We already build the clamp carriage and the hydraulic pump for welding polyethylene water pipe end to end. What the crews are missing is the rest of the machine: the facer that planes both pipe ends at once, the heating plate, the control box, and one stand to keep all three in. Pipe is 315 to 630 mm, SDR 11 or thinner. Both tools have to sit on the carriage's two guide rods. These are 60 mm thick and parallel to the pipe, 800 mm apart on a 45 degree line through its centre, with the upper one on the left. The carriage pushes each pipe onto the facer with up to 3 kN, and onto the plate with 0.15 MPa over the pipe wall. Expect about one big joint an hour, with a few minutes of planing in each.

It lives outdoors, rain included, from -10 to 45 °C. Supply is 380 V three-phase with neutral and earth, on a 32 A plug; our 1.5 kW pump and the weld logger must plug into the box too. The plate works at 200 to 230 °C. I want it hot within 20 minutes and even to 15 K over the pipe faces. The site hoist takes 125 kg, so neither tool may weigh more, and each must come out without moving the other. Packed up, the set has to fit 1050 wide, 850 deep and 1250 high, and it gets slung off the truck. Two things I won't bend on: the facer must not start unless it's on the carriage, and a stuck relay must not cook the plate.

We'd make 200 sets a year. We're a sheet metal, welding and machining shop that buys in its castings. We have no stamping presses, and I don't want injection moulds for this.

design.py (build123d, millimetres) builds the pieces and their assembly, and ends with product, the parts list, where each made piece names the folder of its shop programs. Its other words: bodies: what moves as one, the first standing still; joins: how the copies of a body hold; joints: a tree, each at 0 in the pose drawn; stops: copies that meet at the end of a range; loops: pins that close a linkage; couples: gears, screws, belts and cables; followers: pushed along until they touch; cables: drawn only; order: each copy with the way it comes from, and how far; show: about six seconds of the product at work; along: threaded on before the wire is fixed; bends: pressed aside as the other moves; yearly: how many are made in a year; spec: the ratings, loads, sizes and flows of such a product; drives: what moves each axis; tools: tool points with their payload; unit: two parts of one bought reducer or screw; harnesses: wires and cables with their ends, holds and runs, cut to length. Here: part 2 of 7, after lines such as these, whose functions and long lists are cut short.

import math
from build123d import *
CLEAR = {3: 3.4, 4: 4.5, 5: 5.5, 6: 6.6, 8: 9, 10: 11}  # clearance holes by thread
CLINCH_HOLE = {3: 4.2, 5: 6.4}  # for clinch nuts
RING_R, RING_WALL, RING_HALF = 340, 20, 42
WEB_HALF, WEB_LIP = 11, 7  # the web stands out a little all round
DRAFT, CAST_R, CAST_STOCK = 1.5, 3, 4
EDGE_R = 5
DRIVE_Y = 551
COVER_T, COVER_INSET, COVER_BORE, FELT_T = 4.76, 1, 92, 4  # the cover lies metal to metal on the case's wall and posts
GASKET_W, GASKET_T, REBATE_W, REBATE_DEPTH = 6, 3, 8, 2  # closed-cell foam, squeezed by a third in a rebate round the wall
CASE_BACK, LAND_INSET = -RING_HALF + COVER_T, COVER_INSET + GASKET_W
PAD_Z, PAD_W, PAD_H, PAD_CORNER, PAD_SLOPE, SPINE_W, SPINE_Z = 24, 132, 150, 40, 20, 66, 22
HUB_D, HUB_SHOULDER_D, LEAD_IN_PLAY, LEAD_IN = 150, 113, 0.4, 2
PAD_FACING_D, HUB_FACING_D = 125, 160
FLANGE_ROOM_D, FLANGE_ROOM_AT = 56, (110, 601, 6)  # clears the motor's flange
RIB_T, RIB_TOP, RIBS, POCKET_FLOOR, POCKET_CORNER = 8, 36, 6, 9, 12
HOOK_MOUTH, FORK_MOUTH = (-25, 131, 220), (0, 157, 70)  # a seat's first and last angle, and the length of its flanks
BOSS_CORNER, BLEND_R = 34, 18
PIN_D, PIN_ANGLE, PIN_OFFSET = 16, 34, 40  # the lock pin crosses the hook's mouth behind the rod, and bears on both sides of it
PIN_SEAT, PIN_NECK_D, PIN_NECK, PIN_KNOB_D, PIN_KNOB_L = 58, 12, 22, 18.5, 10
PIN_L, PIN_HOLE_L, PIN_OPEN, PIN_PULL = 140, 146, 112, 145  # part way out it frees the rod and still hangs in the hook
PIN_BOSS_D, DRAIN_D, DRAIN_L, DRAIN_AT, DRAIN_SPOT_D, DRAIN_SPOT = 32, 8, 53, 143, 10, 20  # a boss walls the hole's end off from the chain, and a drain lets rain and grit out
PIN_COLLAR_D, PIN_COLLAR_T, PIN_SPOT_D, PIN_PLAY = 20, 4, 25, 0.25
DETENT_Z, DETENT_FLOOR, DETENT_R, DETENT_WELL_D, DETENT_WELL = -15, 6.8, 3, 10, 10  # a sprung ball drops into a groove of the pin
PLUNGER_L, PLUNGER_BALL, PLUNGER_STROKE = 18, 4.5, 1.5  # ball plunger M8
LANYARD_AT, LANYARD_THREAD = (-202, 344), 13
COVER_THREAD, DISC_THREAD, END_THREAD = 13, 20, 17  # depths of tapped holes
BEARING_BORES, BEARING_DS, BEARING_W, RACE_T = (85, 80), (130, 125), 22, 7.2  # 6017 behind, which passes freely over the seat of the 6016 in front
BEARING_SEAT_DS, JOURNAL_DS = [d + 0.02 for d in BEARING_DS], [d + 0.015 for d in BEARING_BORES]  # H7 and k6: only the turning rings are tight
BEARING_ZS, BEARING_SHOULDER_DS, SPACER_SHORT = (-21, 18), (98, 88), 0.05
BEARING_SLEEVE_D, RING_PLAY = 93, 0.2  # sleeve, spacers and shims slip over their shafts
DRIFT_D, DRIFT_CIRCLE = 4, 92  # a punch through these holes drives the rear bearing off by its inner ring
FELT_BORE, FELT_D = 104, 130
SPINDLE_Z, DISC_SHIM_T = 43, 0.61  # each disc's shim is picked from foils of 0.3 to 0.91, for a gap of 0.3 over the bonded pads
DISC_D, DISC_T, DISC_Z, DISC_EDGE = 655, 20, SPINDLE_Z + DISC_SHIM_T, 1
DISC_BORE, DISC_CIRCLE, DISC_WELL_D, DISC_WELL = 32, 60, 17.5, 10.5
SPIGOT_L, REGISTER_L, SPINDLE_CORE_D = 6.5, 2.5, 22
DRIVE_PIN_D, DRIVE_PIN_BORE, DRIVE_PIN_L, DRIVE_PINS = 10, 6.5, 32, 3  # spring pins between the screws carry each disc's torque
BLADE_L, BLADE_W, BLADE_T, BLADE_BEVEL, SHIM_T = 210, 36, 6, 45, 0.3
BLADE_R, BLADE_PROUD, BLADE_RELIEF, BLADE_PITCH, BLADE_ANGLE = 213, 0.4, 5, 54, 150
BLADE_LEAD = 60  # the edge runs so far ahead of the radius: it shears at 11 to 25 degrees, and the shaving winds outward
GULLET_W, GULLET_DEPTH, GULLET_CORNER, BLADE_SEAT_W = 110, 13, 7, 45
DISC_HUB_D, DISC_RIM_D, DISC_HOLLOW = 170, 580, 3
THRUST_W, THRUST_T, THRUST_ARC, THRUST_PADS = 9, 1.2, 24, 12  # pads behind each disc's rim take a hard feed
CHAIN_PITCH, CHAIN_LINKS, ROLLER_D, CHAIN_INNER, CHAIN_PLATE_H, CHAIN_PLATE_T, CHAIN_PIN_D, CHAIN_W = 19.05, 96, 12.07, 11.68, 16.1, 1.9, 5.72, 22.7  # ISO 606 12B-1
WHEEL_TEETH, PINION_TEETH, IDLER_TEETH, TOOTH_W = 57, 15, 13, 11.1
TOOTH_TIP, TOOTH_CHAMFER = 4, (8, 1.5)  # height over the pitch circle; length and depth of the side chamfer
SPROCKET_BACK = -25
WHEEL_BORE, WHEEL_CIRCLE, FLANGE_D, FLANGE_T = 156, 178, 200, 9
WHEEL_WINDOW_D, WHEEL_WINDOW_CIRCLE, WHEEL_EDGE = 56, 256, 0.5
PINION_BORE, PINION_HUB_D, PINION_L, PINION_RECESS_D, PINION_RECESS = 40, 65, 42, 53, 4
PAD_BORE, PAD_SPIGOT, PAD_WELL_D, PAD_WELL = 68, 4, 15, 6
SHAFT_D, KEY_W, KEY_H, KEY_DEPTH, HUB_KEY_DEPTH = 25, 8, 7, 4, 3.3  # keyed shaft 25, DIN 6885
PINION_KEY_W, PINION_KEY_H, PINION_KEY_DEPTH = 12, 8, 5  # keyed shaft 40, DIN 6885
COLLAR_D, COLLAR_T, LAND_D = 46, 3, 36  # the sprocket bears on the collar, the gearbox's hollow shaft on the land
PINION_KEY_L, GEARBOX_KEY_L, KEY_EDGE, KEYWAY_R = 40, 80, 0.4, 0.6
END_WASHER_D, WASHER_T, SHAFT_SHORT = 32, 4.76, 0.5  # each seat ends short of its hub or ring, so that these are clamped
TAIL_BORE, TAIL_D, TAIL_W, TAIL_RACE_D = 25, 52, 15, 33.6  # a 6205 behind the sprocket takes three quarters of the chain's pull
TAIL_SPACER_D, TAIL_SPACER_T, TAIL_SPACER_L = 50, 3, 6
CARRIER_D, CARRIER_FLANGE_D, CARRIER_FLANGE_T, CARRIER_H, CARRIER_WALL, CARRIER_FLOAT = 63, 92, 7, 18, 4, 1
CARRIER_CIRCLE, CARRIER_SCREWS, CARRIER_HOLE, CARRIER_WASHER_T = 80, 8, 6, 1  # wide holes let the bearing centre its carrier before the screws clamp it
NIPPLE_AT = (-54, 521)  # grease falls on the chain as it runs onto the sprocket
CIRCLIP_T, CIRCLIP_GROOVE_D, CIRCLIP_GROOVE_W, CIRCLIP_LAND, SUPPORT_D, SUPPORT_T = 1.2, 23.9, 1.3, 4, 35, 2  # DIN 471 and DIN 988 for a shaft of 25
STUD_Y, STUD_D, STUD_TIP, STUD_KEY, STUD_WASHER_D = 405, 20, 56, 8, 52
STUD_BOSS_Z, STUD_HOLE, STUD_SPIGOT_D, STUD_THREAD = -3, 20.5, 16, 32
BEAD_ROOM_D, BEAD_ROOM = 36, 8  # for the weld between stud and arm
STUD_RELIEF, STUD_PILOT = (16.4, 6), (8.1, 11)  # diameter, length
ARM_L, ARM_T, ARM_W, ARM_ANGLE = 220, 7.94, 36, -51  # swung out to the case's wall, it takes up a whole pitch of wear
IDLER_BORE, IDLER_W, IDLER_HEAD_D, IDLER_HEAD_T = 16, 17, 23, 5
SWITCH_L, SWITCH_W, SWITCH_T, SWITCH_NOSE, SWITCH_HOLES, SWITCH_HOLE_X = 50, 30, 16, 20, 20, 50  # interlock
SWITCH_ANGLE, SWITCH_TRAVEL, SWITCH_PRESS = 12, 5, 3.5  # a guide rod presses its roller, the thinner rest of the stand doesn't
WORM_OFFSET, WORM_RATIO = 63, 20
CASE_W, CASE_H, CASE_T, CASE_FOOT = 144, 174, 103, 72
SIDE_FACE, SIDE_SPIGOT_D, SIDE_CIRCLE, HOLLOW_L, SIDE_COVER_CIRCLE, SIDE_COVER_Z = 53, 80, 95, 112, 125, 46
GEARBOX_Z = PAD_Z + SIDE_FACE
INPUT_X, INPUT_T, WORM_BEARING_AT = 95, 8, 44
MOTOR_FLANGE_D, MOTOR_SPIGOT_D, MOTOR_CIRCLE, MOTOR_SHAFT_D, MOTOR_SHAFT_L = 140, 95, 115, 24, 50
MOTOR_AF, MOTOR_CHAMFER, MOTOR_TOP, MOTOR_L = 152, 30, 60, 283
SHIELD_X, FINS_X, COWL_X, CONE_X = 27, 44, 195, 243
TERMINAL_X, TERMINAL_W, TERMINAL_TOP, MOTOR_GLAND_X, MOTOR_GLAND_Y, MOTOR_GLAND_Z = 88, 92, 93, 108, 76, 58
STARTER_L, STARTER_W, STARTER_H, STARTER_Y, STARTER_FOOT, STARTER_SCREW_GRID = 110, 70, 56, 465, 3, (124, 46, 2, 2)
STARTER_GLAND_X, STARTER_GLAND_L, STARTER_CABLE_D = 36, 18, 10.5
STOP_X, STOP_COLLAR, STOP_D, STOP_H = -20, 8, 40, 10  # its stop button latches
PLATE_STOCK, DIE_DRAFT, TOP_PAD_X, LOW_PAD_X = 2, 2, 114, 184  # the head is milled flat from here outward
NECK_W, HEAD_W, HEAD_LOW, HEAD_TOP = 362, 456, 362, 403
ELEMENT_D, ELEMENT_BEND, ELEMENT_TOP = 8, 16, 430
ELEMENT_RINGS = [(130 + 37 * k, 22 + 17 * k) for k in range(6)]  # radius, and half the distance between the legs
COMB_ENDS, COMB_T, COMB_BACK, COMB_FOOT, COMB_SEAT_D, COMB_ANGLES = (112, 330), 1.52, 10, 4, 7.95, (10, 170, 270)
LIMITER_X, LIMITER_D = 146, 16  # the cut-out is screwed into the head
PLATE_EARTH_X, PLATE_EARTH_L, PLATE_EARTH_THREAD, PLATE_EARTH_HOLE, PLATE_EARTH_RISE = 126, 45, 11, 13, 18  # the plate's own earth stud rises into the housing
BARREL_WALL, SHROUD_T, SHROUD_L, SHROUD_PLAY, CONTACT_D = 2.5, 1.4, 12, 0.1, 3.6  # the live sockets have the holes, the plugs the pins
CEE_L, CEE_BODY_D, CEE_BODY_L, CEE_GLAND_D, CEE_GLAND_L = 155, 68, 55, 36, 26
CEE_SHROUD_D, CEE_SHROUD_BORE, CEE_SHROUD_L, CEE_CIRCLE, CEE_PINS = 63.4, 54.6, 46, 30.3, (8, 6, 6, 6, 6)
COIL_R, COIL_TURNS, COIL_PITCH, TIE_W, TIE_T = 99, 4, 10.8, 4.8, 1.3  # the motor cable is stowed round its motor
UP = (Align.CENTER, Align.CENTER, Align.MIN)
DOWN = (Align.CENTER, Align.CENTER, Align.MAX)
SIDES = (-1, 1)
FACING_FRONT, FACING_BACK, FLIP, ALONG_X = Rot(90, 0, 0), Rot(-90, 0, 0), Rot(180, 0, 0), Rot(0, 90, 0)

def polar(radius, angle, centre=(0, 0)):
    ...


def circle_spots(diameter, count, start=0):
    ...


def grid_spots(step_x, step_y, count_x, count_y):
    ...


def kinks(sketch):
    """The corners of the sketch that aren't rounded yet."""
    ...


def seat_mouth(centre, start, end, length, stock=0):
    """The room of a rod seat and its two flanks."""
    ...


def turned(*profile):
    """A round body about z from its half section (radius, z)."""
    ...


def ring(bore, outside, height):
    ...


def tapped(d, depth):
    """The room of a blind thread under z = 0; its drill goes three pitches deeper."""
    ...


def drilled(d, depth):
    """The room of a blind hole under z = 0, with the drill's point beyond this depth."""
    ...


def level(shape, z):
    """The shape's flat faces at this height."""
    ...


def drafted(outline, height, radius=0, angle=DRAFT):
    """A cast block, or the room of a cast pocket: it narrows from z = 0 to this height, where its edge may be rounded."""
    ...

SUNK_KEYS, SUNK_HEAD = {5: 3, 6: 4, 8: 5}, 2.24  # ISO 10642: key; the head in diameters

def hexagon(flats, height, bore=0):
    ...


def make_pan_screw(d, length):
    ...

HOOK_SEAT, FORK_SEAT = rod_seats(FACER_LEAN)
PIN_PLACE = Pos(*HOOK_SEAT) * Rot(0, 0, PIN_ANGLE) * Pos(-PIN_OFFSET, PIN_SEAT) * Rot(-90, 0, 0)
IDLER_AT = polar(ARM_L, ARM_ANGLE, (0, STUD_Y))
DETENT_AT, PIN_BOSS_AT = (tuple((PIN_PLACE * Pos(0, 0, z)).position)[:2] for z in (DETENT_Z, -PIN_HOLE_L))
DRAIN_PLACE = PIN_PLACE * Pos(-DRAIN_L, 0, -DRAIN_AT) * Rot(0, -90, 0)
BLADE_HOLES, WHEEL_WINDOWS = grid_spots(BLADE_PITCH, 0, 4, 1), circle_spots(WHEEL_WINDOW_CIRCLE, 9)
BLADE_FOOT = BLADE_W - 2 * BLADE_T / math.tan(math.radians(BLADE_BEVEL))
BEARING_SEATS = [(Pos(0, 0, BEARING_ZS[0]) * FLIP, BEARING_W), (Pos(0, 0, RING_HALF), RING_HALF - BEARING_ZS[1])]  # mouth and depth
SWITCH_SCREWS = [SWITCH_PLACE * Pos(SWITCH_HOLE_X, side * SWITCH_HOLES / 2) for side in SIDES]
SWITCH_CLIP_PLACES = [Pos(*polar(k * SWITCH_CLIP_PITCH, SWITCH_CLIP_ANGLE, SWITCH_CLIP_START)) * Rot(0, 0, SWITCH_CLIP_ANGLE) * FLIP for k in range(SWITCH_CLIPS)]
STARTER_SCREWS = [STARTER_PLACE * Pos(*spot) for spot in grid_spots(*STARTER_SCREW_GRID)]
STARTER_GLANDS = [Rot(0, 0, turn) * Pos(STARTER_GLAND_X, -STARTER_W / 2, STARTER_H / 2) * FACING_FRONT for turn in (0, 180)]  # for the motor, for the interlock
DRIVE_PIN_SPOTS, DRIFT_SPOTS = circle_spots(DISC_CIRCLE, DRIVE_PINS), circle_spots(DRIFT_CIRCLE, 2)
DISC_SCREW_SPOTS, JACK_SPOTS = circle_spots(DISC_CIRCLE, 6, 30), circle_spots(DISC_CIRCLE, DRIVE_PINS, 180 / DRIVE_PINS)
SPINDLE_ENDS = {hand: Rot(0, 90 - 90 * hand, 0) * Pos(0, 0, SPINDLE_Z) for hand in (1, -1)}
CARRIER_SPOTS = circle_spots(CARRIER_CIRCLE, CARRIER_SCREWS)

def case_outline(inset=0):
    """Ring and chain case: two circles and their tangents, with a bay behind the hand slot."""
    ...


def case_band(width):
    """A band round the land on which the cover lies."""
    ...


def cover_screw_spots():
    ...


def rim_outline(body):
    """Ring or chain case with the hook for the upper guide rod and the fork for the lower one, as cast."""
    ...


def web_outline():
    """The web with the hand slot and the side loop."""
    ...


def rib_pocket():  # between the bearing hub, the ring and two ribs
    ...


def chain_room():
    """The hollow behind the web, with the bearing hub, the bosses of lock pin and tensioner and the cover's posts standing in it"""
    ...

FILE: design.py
def facer_casting():
    """The housing as it leaves the sand, parted at z = 0, with stock on the faces that are machined."""
    top = RING_HALF + CAST_STOCK
    with BuildSketch() as circle:
        Circle(RING_R)
    with BuildSketch() as recess:
        Circle(RING_R - RING_WALL)
        Circle(HUB_D / 2, mode=Mode.SUBTRACT)
    with BuildSketch() as bores:
        Circle(HUB_SHOULDER_D / 2 - CAST_STOCK)
        with Locations((0, DRIVE_Y)):
            Circle(PAD_BORE / 2 - CAST_STOCK)
    web = web_outline()
    with BuildPart() as casting:
        add(drafted(web, WEB_HALF, CAST_R))
        add(drafted(web, -WEB_HALF, CAST_R))
        add(drafted(rim_outline(circle.sketch), top))
        add(drafted(rim_outline(case_outline()), CASE_BACK - CAST_STOCK))
        # Spine, with a pad each for the gearbox and the tensioner's washer
        with BuildSketch(Plane.XY.offset(WEB_HALF)) as spine:
            with Locations((0, DRIVE_Y)):
                RectangleRounded(PAD_W, PAD_H, PAD_CORNER)
            Rectangle(SPINE_W, DRIVE_Y, align=UP[1:])
            fillet(kinks(spine), EDGE_R)
        extrude(amount=SPINE_Z - WEB_HALF, taper=PAD_SLOPE)
        fillet(casting.edges().filter_by_position(Axis.Z, WEB_HALF + 1, SPINE_Z + 0.01).filter_by_position(Axis.Y, RING_R - EDGE_R, RING_R), EDGE_R)
        with Locations((0, 0, SPINE_Z)):
            for y, diameter in ((DRIVE_Y, SIDE_CIRCLE + 2 * CLEAR[8]), (STUD_Y, STUD_WASHER_D - 2)):
                with Locations((0, y)):
                    Cone(diameter / 2 + 2, diameter / 2, PAD_Z + CAST_STOCK - SPINE_Z, align=UP)
        fillet([wire.edge() for wire in level(casting, SPINE_Z)[0].inner_wires()], PAD_Z - SPINE_Z)
        fillet([edge for side in SIDES for wire in level(casting, side * WEB_HALF)[0].inner_wires() for edge in wire.edges()], CAST_R)
        # Ribbed recess behind the front disc, and the chain's room
        with Locations((0, 0, top)):
            add(drafted(recess.sketch, RIB_TOP - top, CAST_R), mode=Mode.SUBTRACT)
        with Locations((0, 0, RIB_TOP)):
            with PolarLocations(0, RIBS):
                add(rib_pocket(), mode=Mode.SUBTRACT)
        add(chain_room(), mode=Mode.SUBTRACT)
        for side in SIDES:
            with Locations((0, 0, side * top)):
                add([drafted(bore, -side * top) for bore in bores.faces()], mode=Mode.SUBTRACT)
    return casting.part


def make_facer_housing():
    with BuildPart() as housing:
        add(facer_casting())
        # Both faces and the rod seats
        split(bisect_by=Plane.XY.offset(RING_HALF), keep=Keep.BOTTOM)
        split(bisect_by=Plane.XY.offset(CASE_BACK))
        extrude(Plane.XY.offset(CASE_BACK) * case_band(REBATE_W), REBATE_DEPTH, mode=Mode.SUBTRACT)  # for the gasket
        for seat, mouth in ((HOOK_SEAT, HOOK_MOUTH), (FORK_SEAT, FORK_MOUTH)):
            extrude(seat_mouth(seat, *mouth), 2 * RING_HALF, both=True, mode=Mode.SUBTRACT)
        # Pads on the spine; behind it the hub's end and the tensioner's boss
        with Locations((0, DRIVE_Y, PAD_Z), (0, STUD_Y, PAD_Z)):
            Cylinder(PAD_FACING_D / 2, RING_HALF, align=UP, mode=Mode.SUBTRACT)
        for place, diameter in (((0, 0, BEARING_ZS[0]), HUB_FACING_D), ((0, STUD_Y, STUD_BOSS_Z), PAD_FACING_D)):
            with Locations(place):
                Cylinder(diameter / 2, RING_HALF, align=DOWN, mode=Mode.SUBTRACT)
        with Locations(FLANGE_ROOM_AT):
            Cylinder(FLANGE_ROOM_D / 2, WEB_HALF, align=UP, mode=Mode.SUBTRACT)
        # Housing seats 6017 and 6016; a loose step starts each bearing square
        Hole(HUB_SHOULDER_D / 2, RING_HALF)
        for (mouth, depth), seat in zip(BEARING_SEATS, BEARING_SEAT_DS):
            with Locations(mouth):
                CounterBoreHole(seat / 2, (seat + LEAD_IN_PLAY) / 2, LEAD_IN, depth)
        with Locations(Pos(0, STUD_Y, STUD_BOSS_Z) * FLIP):
            CounterBoreHole(STUD_HOLE / 2, BEAD_ROOM_D / 2, BEAD_ROOM, RING_HALF)
        # Seat of the worm box 063: spigot 80, screws on 95
        with Locations((0, DRIVE_Y, PAD_Z)):
            CounterBoreHole(PAD_BORE / 2, SIDE_SPIGOT_D / 2, PAD_SPIGOT, PAD_Z)
        with Locations(*[Pos(x, DRIVE_Y + y) * FLIP for x, y in circle_spots(SIDE_CIRCLE, 8)]):
            CounterBoreHole(CLEAR[8] / 2, PAD_WELL_D / 2, PAD_WELL, RING_HALF)
        with Locations(PIN_PLACE):
            Cylinder(PIN_D / 2, PIN_HOLE_L, align=DOWN, mode=Mode.SUBTRACT)
            Cylinder(PIN_SPOT_D / 2, PIN_NECK, align=UP, mode=Mode.SUBTRACT)
        with Locations(DRAIN_PLACE):
            Cylinder(DRAIN_SPOT_D / 2, DRAIN_SPOT, align=DOWN, mode=Mode.SUBTRACT)  # a spot face starts the drill on the slanting flank
            add(drilled(DRAIN_D, DRAIN_L), mode=Mode.SUBTRACT)
        with Locations((*DETENT_AT, CASE_BACK)):
            Cylinder(8 / 2, -CASE_BACK, align=UP, mode=Mode.SUBTRACT)  # M8 for the ball plunger
            Cylinder(DETENT_WELL_D / 2, DETENT_WELL, align=UP, mode=Mode.SUBTRACT)
        with Locations((*LANYARD_AT, WEB_HALF)):
            add(tapped(6, LANYARD_THREAD), mode=Mode.SUBTRACT)
        with Locations(*[Pos(*spot, CASE_BACK) * FLIP for spot in cover_screw_spots()]):
            add(tapped(5, COVER_THREAD), mode=Mode.SUBTRACT)
    return housing.part


def make_chain_cover():  # its outer face lies on z = 0
    with BuildPart() as cover:
        extrude(case_outline(COVER_INSET), COVER_T)
        Hole(COVER_BORE / 2)
        with Locations((0, DRIVE_Y)):
            Hole(CARRIER_D / 2 + CARRIER_FLOAT)
            with Locations(*CARRIER_SPOTS):
                Hole(CLINCH_HOLE[5] / 2)
        with Locations(*[Pos(*spot) * FLIP for spot in cover_screw_spots()]):
            CounterSinkHole(CLEAR[5] / 2, SUNK_HEAD * 5 / 2, counter_sink_angle=90)
        with Locations(*SWITCH_SCREWS, *SWITCH_CLIP_PLACES, *STARTER_SCREWS):
            Hole(4 / 2)  # M4
        with Locations(NIPPLE_AT):
            Hole(8 / 2)  # M8 x 1
    return cover.part


def make_cover_gasket():
    with BuildPart() as gasket:
        extrude(case_band(GASKET_W), GASKET_T)
    return gasket.part


def make_spindle():
    with BuildPart() as spindle:
        Cylinder(DISC_BORE / 2 - 0.02, 2 * (SPINDLE_Z + SPIGOT_L))
        Cylinder(JOURNAL_DS[1] / 2, 2 * SPINDLE_Z)  # shaft seat 6016
        chamfer([face.outer_wire().edge() for face in spindle.faces().filter_by(Plane.XY)], 1)
        with Locations((0, 0, BEARING_ZS[0])):
            Cylinder(JOURNAL_DS[0] / 2, BEARING_W - SHAFT_SHORT, align=UP)  # shaft seat 6017
        chamfer(level(spindle, BEARING_ZS[0] + BEARING_W - SHAFT_SHORT)[0].outer_wire().edge(), 1)
        with Locations((0, 0, SPROCKET_BACK)):
            Cylinder(FLANGE_D / 2, FLANGE_T, align=DOWN)
            Cylinder(WHEEL_BORE / 2 - 0.04, REGISTER_L, align=UP)  # centres the chain wheel
            Cylinder(BEARING_SHOULDER_DS[0] / 2, BEARING_ZS[0] - SPROCKET_BACK, align=UP)  # shoulder for the inner ring
            chamfer([level(spindle, SPROCKET_BACK + z)[0].outer_wire().edge() for z in (-FLANGE_T, 0, REGISTER_L)], 0.5)
            with Locations(*circle_spots(WHEEL_CIRCLE, 6)):
                Hole(8 / 2)  # M8
        with Locations(*DRIFT_SPOTS):
            Hole(DRIFT_D / 2)
        with Locations(*SPINDLE_ENDS.values()):
            with Locations(*DRIVE_PIN_SPOTS):
                add(drilled(DRIVE_PIN_D, DISC_THREAD), mode=Mode.SUBTRACT)
            with Locations(*DISC_SCREW_SPOTS):
                add(tapped(10, DISC_THREAD), mode=Mode.SUBTRACT)
        Hole(SPINDLE_CORE_D / 2)  # cored
    return spindle.part


def blade_place(hand):
    """Middle of the blade's outer face on a disc; its cutting edge lies along x and faces -y (hand 1) or +y (hand -1)."""
    return Pos(BLADE_R, -hand * BLADE_LEAD, DISC_T + BLADE_PROUD) * Rot(-hand * BLADE_RELIEF, 0, 0) * Pos(0, hand * BLADE_W / 2)


def disc_slot(x, y, width):
    """A slot from inside the blade's inner end to beyond the disc's rim; the blade's middle is at x, and one side at y."""
    with BuildSketch() as slot:
        with Locations((x - BLADE_L / 2 - GULLET_CORNER - 1, y)):
            RectangleRounded(BLADE_L + BLADE_SEAT_W, width, GULLET_CORNER, align=(Align.MIN, Align.MAX))
    return slot.sketch


def gullet_outline():
    return disc_slot(BLADE_R, BLADE_T - BLADE_LEAD, GULLET_W)


def blade_seat_outline():
    return disc_slot(0, BLADE_W / 2 + 0.5, BLADE_SEAT_W)


def make_front_disc():
    with BuildPart() as disc:
        add(ring(DISC_BORE, DISC_D, DISC_T))
        chamfer(disc.edges().filter_by(GeomType.CIRCLE), DISC_EDGE)
        with Locations(*[(*spot, DISC_T) for spot in DISC_SCREW_SPOTS]):
            CounterBoreHole(CLEAR[10] / 2, DISC_WELL_D / 2, DISC_WELL)
        with Locations(*DRIVE_PIN_SPOTS):
            Hole(DRIVE_PIN_D / 2)
        with Locations(*JACK_SPOTS):
            Hole(8 / 2)  # M8: jacking screws bear on the spindle's end and draw the disc off its pins
        add(ring(DISC_HUB_D, DISC_RIM_D, DISC_HOLLOW), mode=Mode.SUBTRACT)  # the back is hollowed between hub and rim
        # Gullet, in which the shaving curls ahead of the blade and winds out at the rim
        extrude(Plane.XY.offset(DISC_T) * gullet_outline(), -GULLET_DEPTH, mode=Mode.SUBTRACT)
        # Seat of blade and shim, sloped by the relief angle
        extrude(blade_place(1) * blade_seat_outline(), BLADE_T + SHIM_T, both=True, mode=Mode.SUBTRACT)
        with Locations(blade_place(1)):
            with Locations(*BLADE_HOLES):
                Hole(6 / 2)  # M6
    return disc.part


def make_rear_disc():
    with BuildPart() as disc:
        mirror(make_front_disc(), Plane.XZ)
    return disc.part


def make_disc_shim():  # sets the disc's gap to its thrust pads
    with BuildPart() as shim:
        add(ring(DISC_BORE + RING_PLAY, BEARING_SHOULDER_DS[1], DISC_SHIM_T))
        with Locations(*DISC_SCREW_SPOTS, *DRIVE_PIN_SPOTS, *JACK_SPOTS):
            Hole(CLEAR[10] / 2)
    return shim.part


def make_blade():  # double-edged
    with BuildPart() as blade:
        with BuildSketch(Plane.YZ):
            Polygon((-BLADE_W / 2, 0), (-BLADE_FOOT / 2, -BLADE_T), (BLADE_FOOT / 2, -BLADE_T), (BLADE_W / 2, 0), align=None)
        extrude(amount=BLADE_L / 2, both=True)
        with Locations(*BLADE_HOLES):
            CounterSinkHole(CLEAR[6] / 2, SUNK_HEAD * 6 / 2, counter_sink_angle=90)
    return blade.part


def make_blade_shim():  # sets how far the blade stands proud, and so the shaving's thickness
    with BuildPart() as shim:
        with BuildSketch():
            RectangleRounded(BLADE_L, BLADE_FOOT, 2)
        extrude(amount=SHIM_T)
        with Locations(*BLADE_HOLES):
            Hole(CLEAR[6] / 2)
    return shim.part


def make_thrust_pad():  # on its glue line of 0.1 the disc runs 0.3 clear of it, and bears on it when the pipe is fed hard or meets it on one side
    with BuildPart() as pad:
        with BuildSketch(Plane.XZ.rotated((0, 0, -THRUST_ARC / 2))):
            with Locations((RING_R - RING_WALL, 0)):
                Rectangle(THRUST_W, THRUST_T, align=(Align.MIN, Align.MIN))
        revolve(axis=Axis.Z, revolution_arc=THRUST_ARC)
    return pad.part


def pitch_radius(teeth):
    return CHAIN_PITCH / 2 / math.sin(math.pi / teeth)


def chain_layout():
    """The rollers' places, anticlockwise from the bottom of the chain wheel; the angle of a roller on wheel, idler and pinion; the length in pitches."""
    wheels = [((0, 0), WHEEL_TEETH), (IDLER_AT, IDLER_TEETH), ((0, DRIVE_Y), PINION_TEETH), ((0, 0), WHEEL_TEETH)]
    angles, spans = [-90], []
    for (a, teeth_a), (b, teeth_b) in zip(wheels, wheels[1:]):
        heading = math.degrees(math.atan2(b[1] - a[1], b[0] - a[0])) % 360
        angles.append(heading - math.degrees(math.acos((pitch_radius(teeth_a) - pitch_radius(teeth_b)) / math.dist(a, b))))
        spans.append((Vector(polar(pitch_radius(teeth_a), angles[-1], a)), Vector(polar(pitch_radius(teeth_b), angles[-1], b))))
    rollers, phases, laid = [], [], 0
    for (centre, teeth), on, off, span in zip(wheels, angles, angles[1:] + [270], spans + [None]):
        phases.append(on + (len(rollers) - laid) * 360 / teeth)
        wrap = (off - on) * teeth / 360
        rollers += [Vector(polar(pitch_radius(teeth), on + (k - laid) * 360 / teeth, centre)) for k in range(len(rollers), math.ceil(laid + wrap))]
        laid += wrap
        if span:
            run = (span[1] - span[0]).length / CHAIN_PITCH
            rollers += [span[0] + (span[1] - span[0]) * (k - laid) / run for k in range(len(rollers), math.ceil(laid + run))]
            laid += run
    return rollers[:CHAIN_LINKS], phases[:3], laid


ROLLERS, (WHEEL_PHASE, IDLER_PHASE, PINION_PHASE), CHAIN_LENGTH = chain_layout()
assert abs(CHAIN_LENGTH - CHAIN_LINKS) < 0.1, "the tensioner arm must take up the chain's slack"


def make_chain():
    links = [Pos((a + b) / 2) * Rot(0, 0, math.degrees(math.atan2(b.Y - a.Y, b.X - a.X))) for a, b in zip(ROLLERS, ROLLERS[1:] + ROLLERS[:1])]
    with BuildPart() as chain:
        for outer in (0, 1):
            middle = CHAIN_INNER / 2 + (outer + 0.5) * CHAIN_PLATE_T
            with BuildSketch(Plane.XY.offset(middle), Plane.XY.offset(-middle)):
                with Locations(*links[outer::2]):
                    SlotCenterToCenter(CHAIN_PITCH, CHAIN_PLATE_H - outer)
            extrude(amount=CHAIN_PLATE_T / 2, both=True)
        with Locations(*ROLLERS):
            Cylinder(ROLLER_D / 2, CHAIN_INNER)
            Cylinder(CHAIN_PIN_D / 2, CHAIN_W)
    return chain.part


def tip_radius(teeth):
    return round(2 * (pitch_radius(teeth) + TOOTH_TIP)) / 2


def tooth_gap(teeth):
    """One ISO 606 gap on +x: the roller's seat and two convex flanks, which end beyond the tips."""
    roller = (pitch_radius(teeth), 0)
    seat, flank, spread = 0.505 * ROLLER_D + 0.05, 0.12 * ROLLER_D * (teeth + 2), 65 - 45 / teeth
    with BuildSketch() as gap:
        with BuildLine():
            side = CenterArc(polar(seat + flank, 180 - spread, roller), flank, -spread, math.degrees(ROLLER_D / flank))
            mirror(about=Plane.XZ)
            CenterArc(roller, seat, 180 - spread, 2 * spread)
            Line(side @ 1, ((side @ 1).X, -(side @ 1).Y))
        make_face()
    return gap.sketch


def sprocket_blank(teeth, bore):
    """A plate wheel about z, turned with the side chamfers of its teeth."""
    tip, half, (length, depth) = tip_radius(teeth), TOOTH_W / 2, TOOTH_CHAMFER
    return turned((bore / 2, -half), (tip - length, -half), (tip, depth - half), (tip, half - depth), (tip - length, half), (bore / 2, half))


def toothed(blank, teeth):
    """The blank with its teeth cut, a gap on +x."""
    with BuildPart() as wheel:
        add(blank)
        gap = extrude(tooth_gap(teeth), TOOTH_W, both=True, mode=Mode.PRIVATE)
        with PolarLocations(0, teeth):
            add(gap, mode=Mode.SUBTRACT)
    return wheel.part


def keyed_bore(d, key=KEY_W):
    """Bore with a DIN 6885 keyway toward +x."""
    with BuildSketch() as bore:
        Circle(d / 2)
        RectangleRounded(d / 2 + HUB_KEY_DEPTH, key, KEYWAY_R, align=(Align.MIN, Align.CENTER))
    return bore.sketch


def chain_wheel_blank():
    with BuildPart() as blank:
        add(sprocket_blank(WHEEL_TEETH, WHEEL_BORE))
        chamfer(blank.edges().filter_by(GeomType.CIRCLE).group_by(SortBy.RADIUS)[0], WHEEL_EDGE)
    return blank.part


def make_chain_wheel():
    with BuildPart() as wheel:
        add(chain_wheel_blank())
        with Locations(*circle_spots(WHEEL_CIRCLE, 6)):
            Hole(CLEAR[8] / 2)
        with Locations(*WHEEL_WINDOWS):
            Hole(WHEEL_WINDOW_D / 2)
    return toothed(wheel.part, WHEEL_TEETH)


def drive_sprocket_blank():
    back = -TOOTH_W / 2
    with BuildPart() as blank:
        add(sprocket_blank(PINION_TEETH, PINION_BORE))
        with Locations((0, 0, back)):
            add(ring(PINION_BORE, PINION_HUB_D, PINION_L))
            Cylinder(PINION_RECESS_D / 2, PINION_RECESS, align=UP, mode=Mode.SUBTRACT)  # for the spacer
        chamfer(level(blank, back + PINION_L).edges(), 1)
        fillet(level(blank, -back)[0].inner_wires()[0].edge(), 1.5)
        fillet(level(blank, back + PINION_RECESS)[0].outer_wire().edge(), 1)
    return blank.part


def make_drive_sprocket():
    with BuildPart() as sprocket:
        add(drive_sprocket_blank())
        extrude(keyed_bore(PINION_BORE, PINION_KEY_W), PINION_L, both=True, mode=Mode.SUBTRACT)
    return toothed(sprocket.part, PINION_TEETH)


COLLAR_BACK, COLLAR_FRONT = SPROCKET_BACK + PINION_L, GEARBOX_Z - HOLLOW_L / 2
CIRCLIP_Z = COLLAR_FRONT + HOLLOW_L + SUPPORT_T
HUB_BACK = SPROCKET_BACK + PINION_RECESS
SEAT_BACK, TAIL_Z = HUB_BACK + SHAFT_SHORT, HUB_BACK - TAIL_SPACER_L - TAIL_W
SHAFT_BACK, SHAFT_FRONT = TAIL_Z + SHAFT_SHORT, CIRCLIP_Z + CIRCLIP_GROOVE_W + CIRCLIP_LAND
SHAFT_END = Pos(0, 0, SHAFT_BACK) * FLIP
KEY_PLACES = [Pos(PINION_BORE / 2 - PINION_KEY_DEPTH, 0, SEAT_BACK + PINION_KEY_L / 2) * ALONG_X, Pos(SHAFT_D / 2 - KEY_DEPTH, 0, GEARBOX_Z) * ALONG_X]


def keyway_outlines():
    """The sprocket's keyway runs out at both ends of its seat; the gearbox's is closed."""
    with BuildSketch() as through:
        SlotCenterToCenter(PINION_KEY_L + 2 * COLLAR_T, PINION_KEY_W)
    with BuildSketch() as closed:
        SlotOverall(GEARBOX_KEY_L, KEY_W)
    return through.sketch, closed.sketch


def make_drive_shaft():
    with BuildPart() as shaft:
        with Locations((0, 0, SHAFT_BACK)):
            Cylinder(TAIL_BORE / 2 + 0.005, SEAT_BACK - SHAFT_BACK, align=UP)  # shaft seat 6205, k6
        with Locations((0, 0, SEAT_BACK)):
            Cylinder(SHAFT_D / 2 - 0.015, SHAFT_FRONT - SEAT_BACK, align=UP)
            Cylinder(PINION_BORE / 2 - 0.005, COLLAR_BACK - SEAT_BACK, align=UP)  # h6
        chamfer([level(shaft, z)[0].outer_wire().edge() for z in (SHAFT_BACK, SEAT_BACK, SHAFT_FRONT)], 1)
        with Locations((0, 0, COLLAR_BACK)):
            Cylinder(COLLAR_D / 2, COLLAR_T, align=UP)
            Cylinder(LAND_D / 2, COLLAR_FRONT - COLLAR_BACK, align=UP)
        fillet([level(shaft, z)[0].inner_wires()[0].edge() for z in (SEAT_BACK, COLLAR_BACK, COLLAR_FRONT)], 1)
        for place, outline in zip(KEY_PLACES, keyway_outlines()):
            extrude(place * outline, COLLAR_D / 2, mode=Mode.SUBTRACT)
        with Locations((0, 0, CIRCLIP_Z)):
            add(ring(CIRCLIP_GROOVE_D, COLLAR_D, CIRCLIP_GROOVE_W), mode=Mode.SUBTRACT)
        with Locations(SHAFT_END):
            add(tapped(8, END_THREAD), mode=Mode.SUBTRACT)
    return shaft.part


def make_end_washer():
    return ring(CLEAR[8], END_WASHER_D, WASHER_T)


def make_sprocket_spacer():  # its flange bears on the sprocket and shuts the key in, its nose on the tail bearing's inner ring
    with BuildPart() as spacer:
        Cylinder(TAIL_SPACER_D / 2, TAIL_SPACER_T, align=DOWN)
        Cylinder(END_WASHER_D / 2, TAIL_SPACER_L, align=DOWN)
        Hole((TAIL_BORE + RING_PLAY) / 2)
        chamfer(level(spacer, 0)[0].inner_wires()[0].edge(), 1)  # clears the shaft's fillet
    return spacer.part


def make_bearing_carrier():
    """Its flange lies on the chain cover at z = 0, and its blind end hoods the shaft; the tail bearing's outer ring floats along its bore"""
    with BuildPart() as carrier:
        Cylinder(CARRIER_D / 2, TAIL_W, align=UP)
        Cylinder(CARRIER_FLANGE_D / 2, CARRIER_FLANGE_T, align=DOWN)
        Cylinder(CARRIER_D / 2, CARRIER_H, align=DOWN)
        with Locations((0, 0, TAIL_W)):
            CounterBoreHole(TAIL_D / 2 - CARRIER_WALL, (TAIL_D + 0.02) / 2, TAIL_W + CARRIER_FLOAT, TAIL_W + CARRIER_H - CARRIER_WALL)  # housing seat 6205, H7
        chamfer([*level(carrier, TAIL_W).edges(), *[level(carrier, -z)[0].outer_wire().edge() for z in (CARRIER_FLANGE_T, CARRIER_H)]], 1)
        with Locations(*CARRIER_SPOTS):
            Hole(CARRIER_HOLE / 2)
    return carrier.part


def make_bearing_sleeve():  # between the inner rings, ground to the width of the housing's shoulder: the front bearing is pressed home on it
    return ring(BEARING_BORES[1] + RING_PLAY, BEARING_SLEEVE_D, BEARING_ZS[1] - BEARING_ZS[0] - BEARING_W)


def make_bearing_spacer():  # keeps the front inner ring on the sleeve; it is ground just short of the spindle's end, on which shim and disc seat
    return ring(BEARING_BORES[1] + RING_PLAY, BEARING_SHOULDER_DS[1], SPINDLE_Z - BEARING_ZS[1] - BEARING_W - SPACER_SHORT)


def make_felt_ring():  # the spindle's flange presses on it and keeps the grease in
    return ring(FELT_BORE, FELT_D, FELT_T)

def make_tensioner_stud():
    with BuildPart() as stud:
        with Locations((0, 0, STUD_TIP)):
            Cylinder(STUD_D / 2, STUD_TIP - STUD_BOSS_Z, align=DOWN)  # M20 at the outer end
        chamfer(level(stud, STUD_TIP).edges(), 2)
        with Locations((0, 0, STUD_BOSS_Z)):
            Cylinder(STUD_SPIGOT_D / 2, ARM_T, align=DOWN)  # welded into the arm
        with Locations((0, 0, STUD_TIP - STUD_THREAD - STUD_RELIEF[1])):
            add(ring(STUD_RELIEF[0], 2 * STUD_D, STUD_RELIEF[1]), mode=Mode.SUBTRACT)
        # A key in this socket swings the idler into the chain's slack run
        with Locations((0, 0, STUD_TIP)):
            Cylinder(STUD_PILOT[0] / 2, STUD_PILOT[1], align=DOWN, mode=Mode.SUBTRACT)
        with BuildSketch(Plane.XY.offset(STUD_TIP)):
            RegularPolygon(STUD_KEY / 2, 6, major_radius=False)
        extrude(amount=-STUD_KEY, mode=Mode.SUBTRACT)
    return stud.part


def make_tensioner_arm():
    with BuildPart() as arm:
        with BuildSketch() as outline:
            Circle(STUD_WASHER_D / 2)
            with Locations((ARM_L / 2, 0)):
                SlotCenterToCenter(ARM_L, ARM_W)
            fillet(kinks(outline), BLEND_R)
        extrude(amount=-ARM_T)
        Hole(STUD_SPIGOT_D / 2 + 0.1)
        with Locations((ARM_L, 0)):
            Hole(8 / 2)  # M8
    return arm.part


def make_tensioner_washer():
    return ring(STUD_D + 1, STUD_WASHER_D, WASHER_T)


def make_idler_pin():  # it ends short of the arm, so that its screw clamps the idler's inner ring
    with BuildPart() as pin:
        Cylinder(IDLER_HEAD_D / 2, IDLER_HEAD_T, align=UP)
        Cylinder(IDLER_BORE / 2 - 0.015, IDLER_W - SHAFT_SHORT, align=DOWN)
        chamfer([pin.edges().sort_by(Axis.Z)[end] for end in (0, -1)], 0.5)
        with Locations((0, 0, IDLER_HEAD_T)):
            CounterSinkHole(CLEAR[8] / 2, SUNK_HEAD * 8 / 2, counter_sink_angle=90)
    return pin.part


def make_lock_pin():
    with BuildPart() as pin:
        with Locations((0, 0, PIN_NECK)):
            Cylinder(PIN_KNOB_D / 2, PIN_KNOB_L, align=UP)
        chamfer(level(pin, PIN_NECK + PIN_KNOB_L).edges(), 1)
        Cylinder(PIN_NECK_D / 2, PIN_NECK, align=UP)
        Cylinder(PIN_COLLAR_D / 2, PIN_COLLAR_T, align=UP)
        Cylinder((PIN_D - PIN_PLAY) / 2, PIN_L, align=DOWN)
        chamfer(level(pin, -PIN_L).edges(), 2)
        with Locations((0, 0, DETENT_Z)):
            Torus(DETENT_FLOOR + DETENT_R, DETENT_R, mode=Mode.SUBTRACT)
    return pin.part


def make_plunger_body():
    with BuildPart() as body:
        Cylinder(8 / 2, PLUNGER_L, align=DOWN)
        chamfer(body.edges().filter_by(GeomType.CIRCLE), 0.6)
        Cylinder(PLUNGER_BALL / 2 + 0.02, 0.6 * PLUNGER_L, align=DOWN, mode=Mode.SUBTRACT)  # room for ball and spring
        with BuildSketch(Plane.XY.offset(-PLUNGER_L)):
            RegularPolygon(4 / 2, 6, major_radius=False)
        extrude(amount=3.2, mode=Mode.SUBTRACT)
    return body.part


def make_plunger_ball():
    with BuildPart() as ball:
        with Locations((0, 0, PLUNGER_STROKE - PLUNGER_BALL / 2)):
            Sphere(PLUNGER_BALL / 2)
    return ball.part


def make_grease_nipple():  # DIN 71412 A, M8 x 1
    with BuildPart() as nipple:
        add(hexagon(9, 3))
        add(turned((0, -5.5), (4, -5.5), (4, 0), (3, 3), (2.45, 4.4), (2.45, 5.8), (3.25, 6.8), (3.25, 7.9), (1.6, 10.5), (0, 10.5)))
        Cylinder(1.25, 11, mode=Mode.SUBTRACT)
    return nipple.part


def make_interlock_switch():
    """Along x from the tip of its roller; the cable leaves at the far end"""
    with BuildPart() as switch:
        with BuildSketch():
            with Locations((SWITCH_NOSE + SWITCH_L / 2, 0)):
                RectangleRounded(SWITCH_L, SWITCH_W, 2)
        extrude(amount=SWITCH_T)
        with Locations(*[(SWITCH_HOLE_X, side * SWITCH_HOLES / 2) for side in SIDES]):
            Hole(CLEAR[4] / 2)
        with Locations(Pos(SWITCH_NOSE, 0, SWITCH_T / 2) * ALONG_X):
            Cylinder(4.1, 10 + SWITCH_TRAVEL, align=UP, mode=Mode.SUBTRACT)
    return switch.part


def make_interlock_plunger():
    with BuildPart() as plunger:
        with Locations(Pos(SWITCH_NOSE + 10, 0, SWITCH_T / 2) * ALONG_X):
            Cylinder(4, SWITCH_NOSE + 6, align=DOWN)
        with Locations((6, 0, SWITCH_T / 2)):
            Cylinder(6, 4)  # roller
    return plunger.part


def make_lanyard_eye():
    with BuildPart() as eye:
        with BuildSketch():
            Circle(8)
            Rectangle(20, 7, align=(Align.MIN, Align.CENTER))
            Circle(CLEAR[6] / 2, mode=Mode.SUBTRACT)
        extrude(amount=1.5)
        with Locations(Pos(14, 0, 3.6) * Rot(0, 90, 0)):
            Cylinder(3.5, 20, align=UP)  # swaged sleeve
    return eye.part


# Worm gearbox: the output runs along z, the worm along x above it
MOTOR_BOLT_SPOTS = circle_spots(MOTOR_CIRCLE, 4, 45)
SIDE_COVER_SPOTS = circle_spots(SIDE_COVER_CIRCLE, 8, 22.5)


def make_gearbox_case():
    middle, rim, pocket, foot = CASE_H / 2 - CASE_FOOT, 9, 26, 36
    with BuildPart() as case:
        with Locations((0, middle)):
            Box(CASE_W, CASE_H, CASE_T)
        fillet(case.edges().filter_by(Axis.Z), 3)
        with BuildSketch(Plane.XY.offset(CASE_T / 2), Plane.XY.offset(-CASE_T / 2)):
            with Locations((0, middle)):
                RectangleRounded(CASE_W - 2 * rim, CASE_H - 2 * rim, 4)
        extrude(amount=pocket, both=True, mode=Mode.SUBTRACT)
        # Feet above and below, with holes on 100 x 85
        with Locations(*[Pos(0, middle + side * CASE_H / 2) * FACING_BACK for side in SIDES]):
            Box(CASE_W - 2 * foot, CASE_T, 4, mode=Mode.SUBTRACT)
            with GridLocations(100, 85, 2, 2):
                Cylinder(8.5 / 2, 2 * rim, mode=Mode.SUBTRACT)
        with Locations((-CASE_W / 2, middle)):
            Box(4, CASE_H - 2 * foot, CASE_T, mode=Mode.SUBTRACT)  # the free end is relieved between its feet too
        # Cooling fins on both ends and round the worm
        with Locations(*[(side * CASE_W / 2, middle, z) for side in SIDES for z in range(-24, 25, 12)]):
            Box(12, CASE_H - 2 * rim, 8, mode=Mode.SUBTRACT)
        with Locations(*[(side * CASE_W / 2, middle, z) for side in SIDES for z in (-40.5, 40.5)]):
            Box(14, CASE_H, 16, mode=Mode.SUBTRACT)
        with Locations(*[(0, WORM_OFFSET + y) for y in (-26, -13, 0, 13)]):
            Box(CASE_W - 2 * rim, 3, CASE_T - 20)
        with GridLocations(CASE_W - 2 * foot + 3, 0, 2, 1):
            with Locations((0, middle)):
                Box(3, CASE_H - 2 * rim, CASE_T - 24)  # ribs to the feet
        with Locations(Pos(-CASE_W / 2, WORM_OFFSET) * ALONG_X):
            Cylinder(32, CASE_W / 2 + INPUT_X, align=UP)
        # Wheel chamber with its side covers
        Cylinder(SIDE_COVER_CIRCLE / 2 - 1, 2 * SIDE_COVER_Z)
        with Locations(*SIDE_COVER_SPOTS):
            Cylinder(6.5, 2 * SIDE_COVER_Z)
        Cylinder(SIDE_CIRCLE / 2 + 8.5, 2 * SIDE_FACE)
        Cylinder(SIDE_SPIGOT_D / 2 - 0.02, HOLLOW_L - 0.5)
        with Locations(*[(*spot, SIDE_COVER_Z) for spot in SIDE_COVER_SPOTS]):
            Cylinder(6 / 2, 18, align=DOWN, mode=Mode.SUBTRACT)
        with Locations(*[(*spot, side * SIDE_FACE) for spot in circle_spots(SIDE_CIRCLE, 8) for side in SIDES]):
            Cylinder(8 / 2, 2 * 15, mode=Mode.SUBTRACT)
        Cylinder(20.2, HOLLOW_L, mode=Mode.SUBTRACT)
        Cylinder(47, 30, mode=Mode.SUBTRACT)
        # IEC 90 B14 input
        with Locations(Pos(INPUT_X, WORM_OFFSET) * ALONG_X):
            Cylinder(MOTOR_FLANGE_D / 2, INPUT_T, align=DOWN)
            Cylinder(MOTOR_SPIGOT_D / 2, 3.5, align=DOWN, mode=Mode.SUBTRACT)
            Cylinder(18.2, INPUT_X + 60.2, align=DOWN, mode=Mode.SUBTRACT)
            with Locations((0, 0, -WORM_BEARING_AT)):
                Cylinder(24.2, 12.2, mode=Mode.SUBTRACT)
            with Locations(*MOTOR_BOLT_SPOTS):
                Cylinder(CLEAR[8] / 2, INPUT_T, align=DOWN, mode=Mode.SUBTRACT)
    return case.part


def make_gearbox_wheel():
    with BuildPart() as wheel:
        Cylinder(20, HOLLOW_L)
        Cylinder(WORM_OFFSET - 18.5, 29.6)
        with Locations(Pos(0, 0, HOLLOW_L / 2), FLIP * Pos(0, 0, HOLLOW_L / 2)):
            CounterSinkHole(SHAFT_D / 2, SHAFT_D / 2 + 1, counter_sink_angle=90)
        extrude(keyed_bore(SHAFT_D), HOLLOW_L, both=True, mode=Mode.SUBTRACT)
    return wheel.part


def make_gearbox_worm():
    """Along z, from the motor's flange face."""
    with BuildPart() as worm:
        with Locations((0, 0, -4)):
            Cylinder(18, INPUT_X + 56, align=DOWN)
        with Locations((0, 0, -WORM_BEARING_AT)):
            Cylinder(24, 12)  # thrust bearing
        extrude(keyed_bore(MOTOR_SHAFT_D), -MOTOR_SHAFT_L - 2, mode=Mode.SUBTRACT)
    return worm.part


def make_shaft_cap():
    with BuildPart() as cap:
        Cylinder(38, 19, align=UP)
        fillet(cap.edges().sort_by(Axis.Z)[-1], 2)
        with BuildSketch():
            Circle(SIDE_SPIGOT_D / 2 + 4)
            with PolarLocations(0, 2, 45, 180):
                SlotCenterToCenter(SIDE_CIRCLE, 16)
        extrude(amount=5)
        Cylinder(35.5, 16.5, align=UP, mode=Mode.SUBTRACT)
        Cylinder(SIDE_SPIGOT_D / 2 + 0.2, 3.2, align=UP, mode=Mode.SUBTRACT)
        with Locations(*circle_spots(SIDE_CIRCLE, 4, 45)):
            Hole(CLEAR[8] / 2)
    return cap.part


# Motor: along x from its flange face, the terminal box toward +y
def motor_section(across):
    with BuildSketch() as section:
        Rectangle(across, across)
        chamfer(section.vertices(), MOTOR_CHAMFER + 0.3 * (across - MOTOR_AF))
        fillet(section.vertices(), 8)
    return section.sketch


def make_motor_frame():
    with BuildPart() as frame:
        with BuildSketch(Plane.YZ.offset(FINS_X)):
            add(motor_section(MOTOR_AF))
            with PolarLocations(MOTOR_AF / 2, 4):
                with GridLocations(0, 12, 1, 7):
                    Rectangle(22, 8.5, mode=Mode.SUBTRACT)  # between the fins
        extrude(amount=COWL_X - FINS_X)
        extrude(Plane.YZ.offset(SHIELD_X) * motor_section(MOTOR_AF - 3), FINS_X - SHIELD_X)
        split(bisect_by=Plane.XZ.offset(-MOTOR_TOP))  # no fins under the terminal box
        with Locations(ALONG_X):
            Cylinder(MOTOR_FLANGE_D / 2 - 2, SHIELD_X, align=UP)
            Cylinder(MOTOR_FLANGE_D / 2, 4, align=UP)
            Cylinder(MOTOR_SPIGOT_D / 2 - 0.02, 3, align=DOWN)
            with Locations(*MOTOR_BOLT_SPOTS):
                Cylinder(8 / 2, 14, align=UP, mode=Mode.SUBTRACT)
            with Locations((0, 0, SHIELD_X)):
                with GridLocations(MOTOR_AF - 20, MOTOR_AF - 72, 2, 2):
                    Cylinder(7, 5, align=DOWN)  # lugs of the end shield
                    Cylinder(4.5, 10, align=DOWN)  # heads of the tie bolts
        # Terminal box with its lid, a blanked entry and the cable gland
        top = Plane((TERMINAL_X, TERMINAL_TOP, 0), x_dir=(1, 0, 0), z_dir=(0, 1, 0))
        with BuildSketch(top):
            RectangleRounded(TERMINAL_W, TERMINAL_W, 9)
        extrude(amount=-38)
        with BuildSketch(top.offset(MOTOR_TOP - TERMINAL_TOP)):
            RectangleRounded(TERMINAL_W + 4, TERMINAL_W + 4, 9)
        extrude(amount=3)  # plinth
        with BuildSketch(top):
            RectangleRounded(TERMINAL_W + 10, TERMINAL_W + 6, 5)
        extrude(amount=11)
        with BuildSketch(top.offset(11)):
            RectangleRounded(TERMINAL_W, TERMINAL_W - 2, 18)
        extrude(amount=13, taper=30)
        with Locations(top.offset(11)):
            with GridLocations(TERMINAL_W - 2, TERMINAL_W - 5, 2, 2):
                Cylinder(3.5, 2.5, align=UP)  # lid screws
        with Locations((2 * TERMINAL_X - MOTOR_GLAND_X, MOTOR_GLAND_Y, TERMINAL_W / 2)):
            Cylinder(12, 4, align=UP)
            with Locations((0, 0, 4)):
                Cylinder(8, 2, align=DOWN, mode=Mode.SUBTRACT)
                Cylinder(3, 2, align=DOWN)
        with Locations((TERMINAL_X, MOTOR_GLAND_Y, TERMINAL_W / 2)):
            with GridLocations(2 * (MOTOR_GLAND_X - TERMINAL_X), 0, 2, 1):
                Cylinder(14, 1.5, align=UP)
                Box(14, TERMINAL_TOP - MOTOR_GLAND_Y, 1.5, align=(Align.CENTER, Align.MIN, Align.MIN))  # a rib runs from each entry's pad up to the rim
        with BuildSketch():
            with Locations((MOTOR_GLAND_X, MOTOR_GLAND_Y)):
                RegularPolygon(22 / 2, 6, major_radius=False)
        extrude(amount=MOTOR_GLAND_Z - 3, both=True)
        with Locations((MOTOR_GLAND_X, MOTOR_GLAND_Y)):
            Cylinder(9, 2 * MOTOR_GLAND_Z)
        with Locations(ALONG_X):
            Hole(MOTOR_SHAFT_D / 2 + 0.1)
    return frame.part


def make_motor_cowl():
    mouth, end, wall, mesh = 74, 64, 1.5, 10.5
    with BuildPart() as cowl:
        extrude(Plane.YZ.offset(COWL_X) * motor_section(MOTOR_AF + 2), CONE_X - COWL_X)
        fillet(cowl.edges().group_by(Axis.X)[-1], 2.5)
        with Locations(Pos(CONE_X, 0) * ALONG_X):
            Cone(mouth, end, MOTOR_L - CONE_X, align=UP)
        fillet(cowl.edges().sort_by(Axis.X)[-1], 2.5)
        with Locations(*[Pos(CONE_X, *spot) * ALONG_X for spot in circle_spots(2 * mouth + 11, 4, 45)]):
            add(make_pan_screw(4, 2))
        extrude(Plane.YZ.offset(COWL_X) * motor_section(MOTOR_AF - 2), CONE_X - COWL_X - 2, mode=Mode.SUBTRACT)
        with Locations(Pos(CONE_X - 2, 0) * ALONG_X):
            Cone(mouth - wall, end - wall, MOTOR_L - CONE_X, align=UP, mode=Mode.SUBTRACT)
        with BuildSketch(Plane.YZ.offset(MOTOR_L)):
            with Locations(*[spot for spot in grid_spots(mesh, mesh, 11, 11) if 0 < math.hypot(*spot) < end - 9]):
                Rectangle(7.5, 7.5)
        extrude(amount=-3, mode=Mode.SUBTRACT)  # air grille
    return cowl.part


def make_motor_shaft():
    """Along z, from the flange face, with its key and fan."""
    with BuildPart() as shaft:
        with Locations((0, 0, -MOTOR_SHAFT_L)):
            Cylinder(MOTOR_SHAFT_D / 2, MOTOR_SHAFT_L + MOTOR_L - 14, align=UP)
        with Locations((MOTOR_SHAFT_D / 2 - 0.5, 0, -MOTOR_SHAFT_L / 2 - 2)):
            Box(KEY_H, KEY_W, 40)
        with Locations((0, 0, CONE_X)):
            Cylinder(56, 2, align=DOWN)
            with PolarLocations(33, 7):
                Box(44, 2.5, 24, align=UP)
    return shaft.part


def make_rating_plate():
    with BuildPart() as plate:
        with BuildSketch():
            RectangleRounded(78, 38, 2)
        extrude(amount=0.6)
        with GridLocations(70, 0, 2, 1):
            Cone(2.5, 1.2, 1.6, align=UP)  # rivets
    return plate.part


def make_motor_switch():
    """Enclosed three-pole no-volt starter on a flange, with its start and stop buttons and two glands"""
    with BuildPart() as switch:
        with BuildSketch():
            RectangleRounded(STARTER_SCREW_GRID[0] + 12, STARTER_W - 10, 5)
            with GridLocations(*STARTER_SCREW_GRID):
                Circle(CLEAR[4] / 2, mode=Mode.SUBTRACT)
        extrude(amount=STARTER_FOOT)
        with BuildSketch():
            RectangleRounded(STARTER_L, STARTER_W, 5)
        extrude(amount=STARTER_H)
        for x, diameter, height in ((20, 22, 3), (STOP_X, 32, STOP_COLLAR)):
            with Locations((x, 0, STARTER_H)):
                Cylinder(diameter / 2, height, align=UP)
        for gland, flats in zip(STARTER_GLANDS, (22, 17)):
            with Locations(gland):
                add(hexagon(flats, STARTER_GLAND_L))
    return switch.part


def make_emergency_stop():  # the head of the starter's stop button: it latches when struck, and a twist frees it
    with BuildPart() as stop:
        Cylinder(STOP_D / 2, STOP_H, align=UP)
        fillet(stop.edges().sort_by(Axis.Z)[-1], 3)
    return stop.part


def contact_spots(barrel, poles):
    return circle_spots(barrel / 2, poles)


def make_round_plug(d, length, barrel, poles):
    """Metal cable plug along z from its cable clamp. Its coupling ring, of diameter d, goes over the socket's barrel, and its shroud into it."""
    r = d / 2
    with BuildPart() as plug:
        add(turned((0, 0), (0.62 * r, 0), (0.62 * r, 0.16 * length), (0.9 * r, 0.18 * length), (0.9 * r, 0.38 * length), (0.78 * r, 0.4 * length),
                   (0.78 * r, 0.68 * length), (r, 0.7 * length), (r, 0.98 * length), (0.92 * r, length), (0, length)))
        for radius, start, run in ((0.9 * r, 0.2, 0.16), (r, 0.73, 0.22)):
            with Locations((0, 0, start * length)):
                with PolarLocations(radius, 10):
                    Box(2, 2.5, run * length, align=UP)  # grip ribs
        with Locations((0, 0, 1)):
            Box(1.9 * r, 9, 0.12 * length, align=UP)  # cable clamp
        with Locations(*[Pos(side * 0.78 * r, 4.5, 1 + 0.06 * length) * FACING_BACK for side in SIDES], Pos(0, 0.78 * r, 0.58 * length) * FACING_BACK):
            add(make_pan_screw(3, 2))
        with Locations((0, 0, length)):
            Cylinder(barrel / 2 + SHROUD_PLAY, SHROUD_L, align=DOWN, mode=Mode.SUBTRACT)
            with Locations(*contact_spots(barrel, poles)):
                Cylinder(CONTACT_D / 2, SHROUD_L, align=DOWN)
        with Locations((0, 0, length - SHROUD_L)):
            add(ring(barrel - 2 * (BARREL_WALL + SHROUD_T - SHROUD_PLAY), barrel - 2 * (BARREL_WALL + SHROUD_PLAY), SHROUD_L))
    return plug.part


def make_mains_plug():
    """Along z from its cable gland; the thick earth pin lies at the key"""
    seat = CEE_L - CEE_SHROUD_L
    with BuildPart() as plug:
        add(turned((0, 0), (CEE_GLAND_D / 2, 0), (CEE_GLAND_D / 2, CEE_GLAND_L), (CEE_BODY_D / 2, seat - CEE_BODY_L), (CEE_BODY_D / 2, seat), (0, seat)))
        with Locations((0, 0, seat)):
            add(ring(CEE_SHROUD_BORE, CEE_SHROUD_D, CEE_SHROUD_L))
            with Locations((CEE_SHROUD_D / 2, 0)):
                Cylinder(3, CEE_SHROUD_L, align=UP)  # key
            for spot, pin in zip(circle_spots(CEE_CIRCLE, len(CEE_PINS)), CEE_PINS):
                with Locations(spot):
                    Cylinder(pin / 2, CEE_SHROUD_L - 1, align=UP)
    return plug.part


def make_cable_tie():
    """Along z, round the turns of the motor cable, which lie side by side along x."""
    with BuildPart() as tie:
        with BuildSketch():
            SlotCenterToCenter((COIL_TURNS - 1) * COIL_PITCH, COIL_PITCH + 2 * TIE_T)
            with Locations(((COIL_TURNS * COIL_PITCH + TIE_W) / 2, 0)):
                Rectangle(TIE_W, 7)  # head
            SlotCenterToCenter((COIL_TURNS - 1) * COIL_PITCH, COIL_PITCH, mode=Mode.SUBTRACT)
        extrude(amount=TIE_W / 2, both=True)
    return tie.part


# ---- Heater
PROBE_PLACE = Pos(0, HEAD_TOP + PLATE_STOCK) * FACING_BACK
LIMITER_PLACE = Pos(LIMITER_X, HEAD_TOP) * FACING_BACK
PLATE_EARTH_PLACE = Pos(PLATE_EARTH_X, HEAD_TOP) * FACING_BACK
LEG_XS = [leg for _, leg in ELEMENT_RINGS]
COMB_PLACES = [Rot(0, 0, angle) * FACING_FRONT for angle in COMB_ANGLES]


def element_tube(radius, leg):
    """One ring of heating tube, open at the top, with two upright legs."""
    knee = Vector(leg + ELEMENT_BEND, math.sqrt((radius + ELEMENT_BEND) ** 2 - (leg + ELEMENT_BEND) ** 2))
    meet = knee.normalized() * radius
    with BuildPart() as tube:
        with BuildLine():
            Line((leg, ELEMENT_TOP), (leg, knee.Y))
            TangentArc((leg, knee.Y), meet, tangent=(0, -1))
            ThreePointArc(meet, (radius, 0), (0, -radius))
            mirror(about=Plane.YZ)
        with BuildSketch(Plane.XZ.offset(-ELEMENT_TOP)):
            with Locations((leg, 0)):
                Circle(ELEMENT_D / 2)
        sweep()
    return tube.part
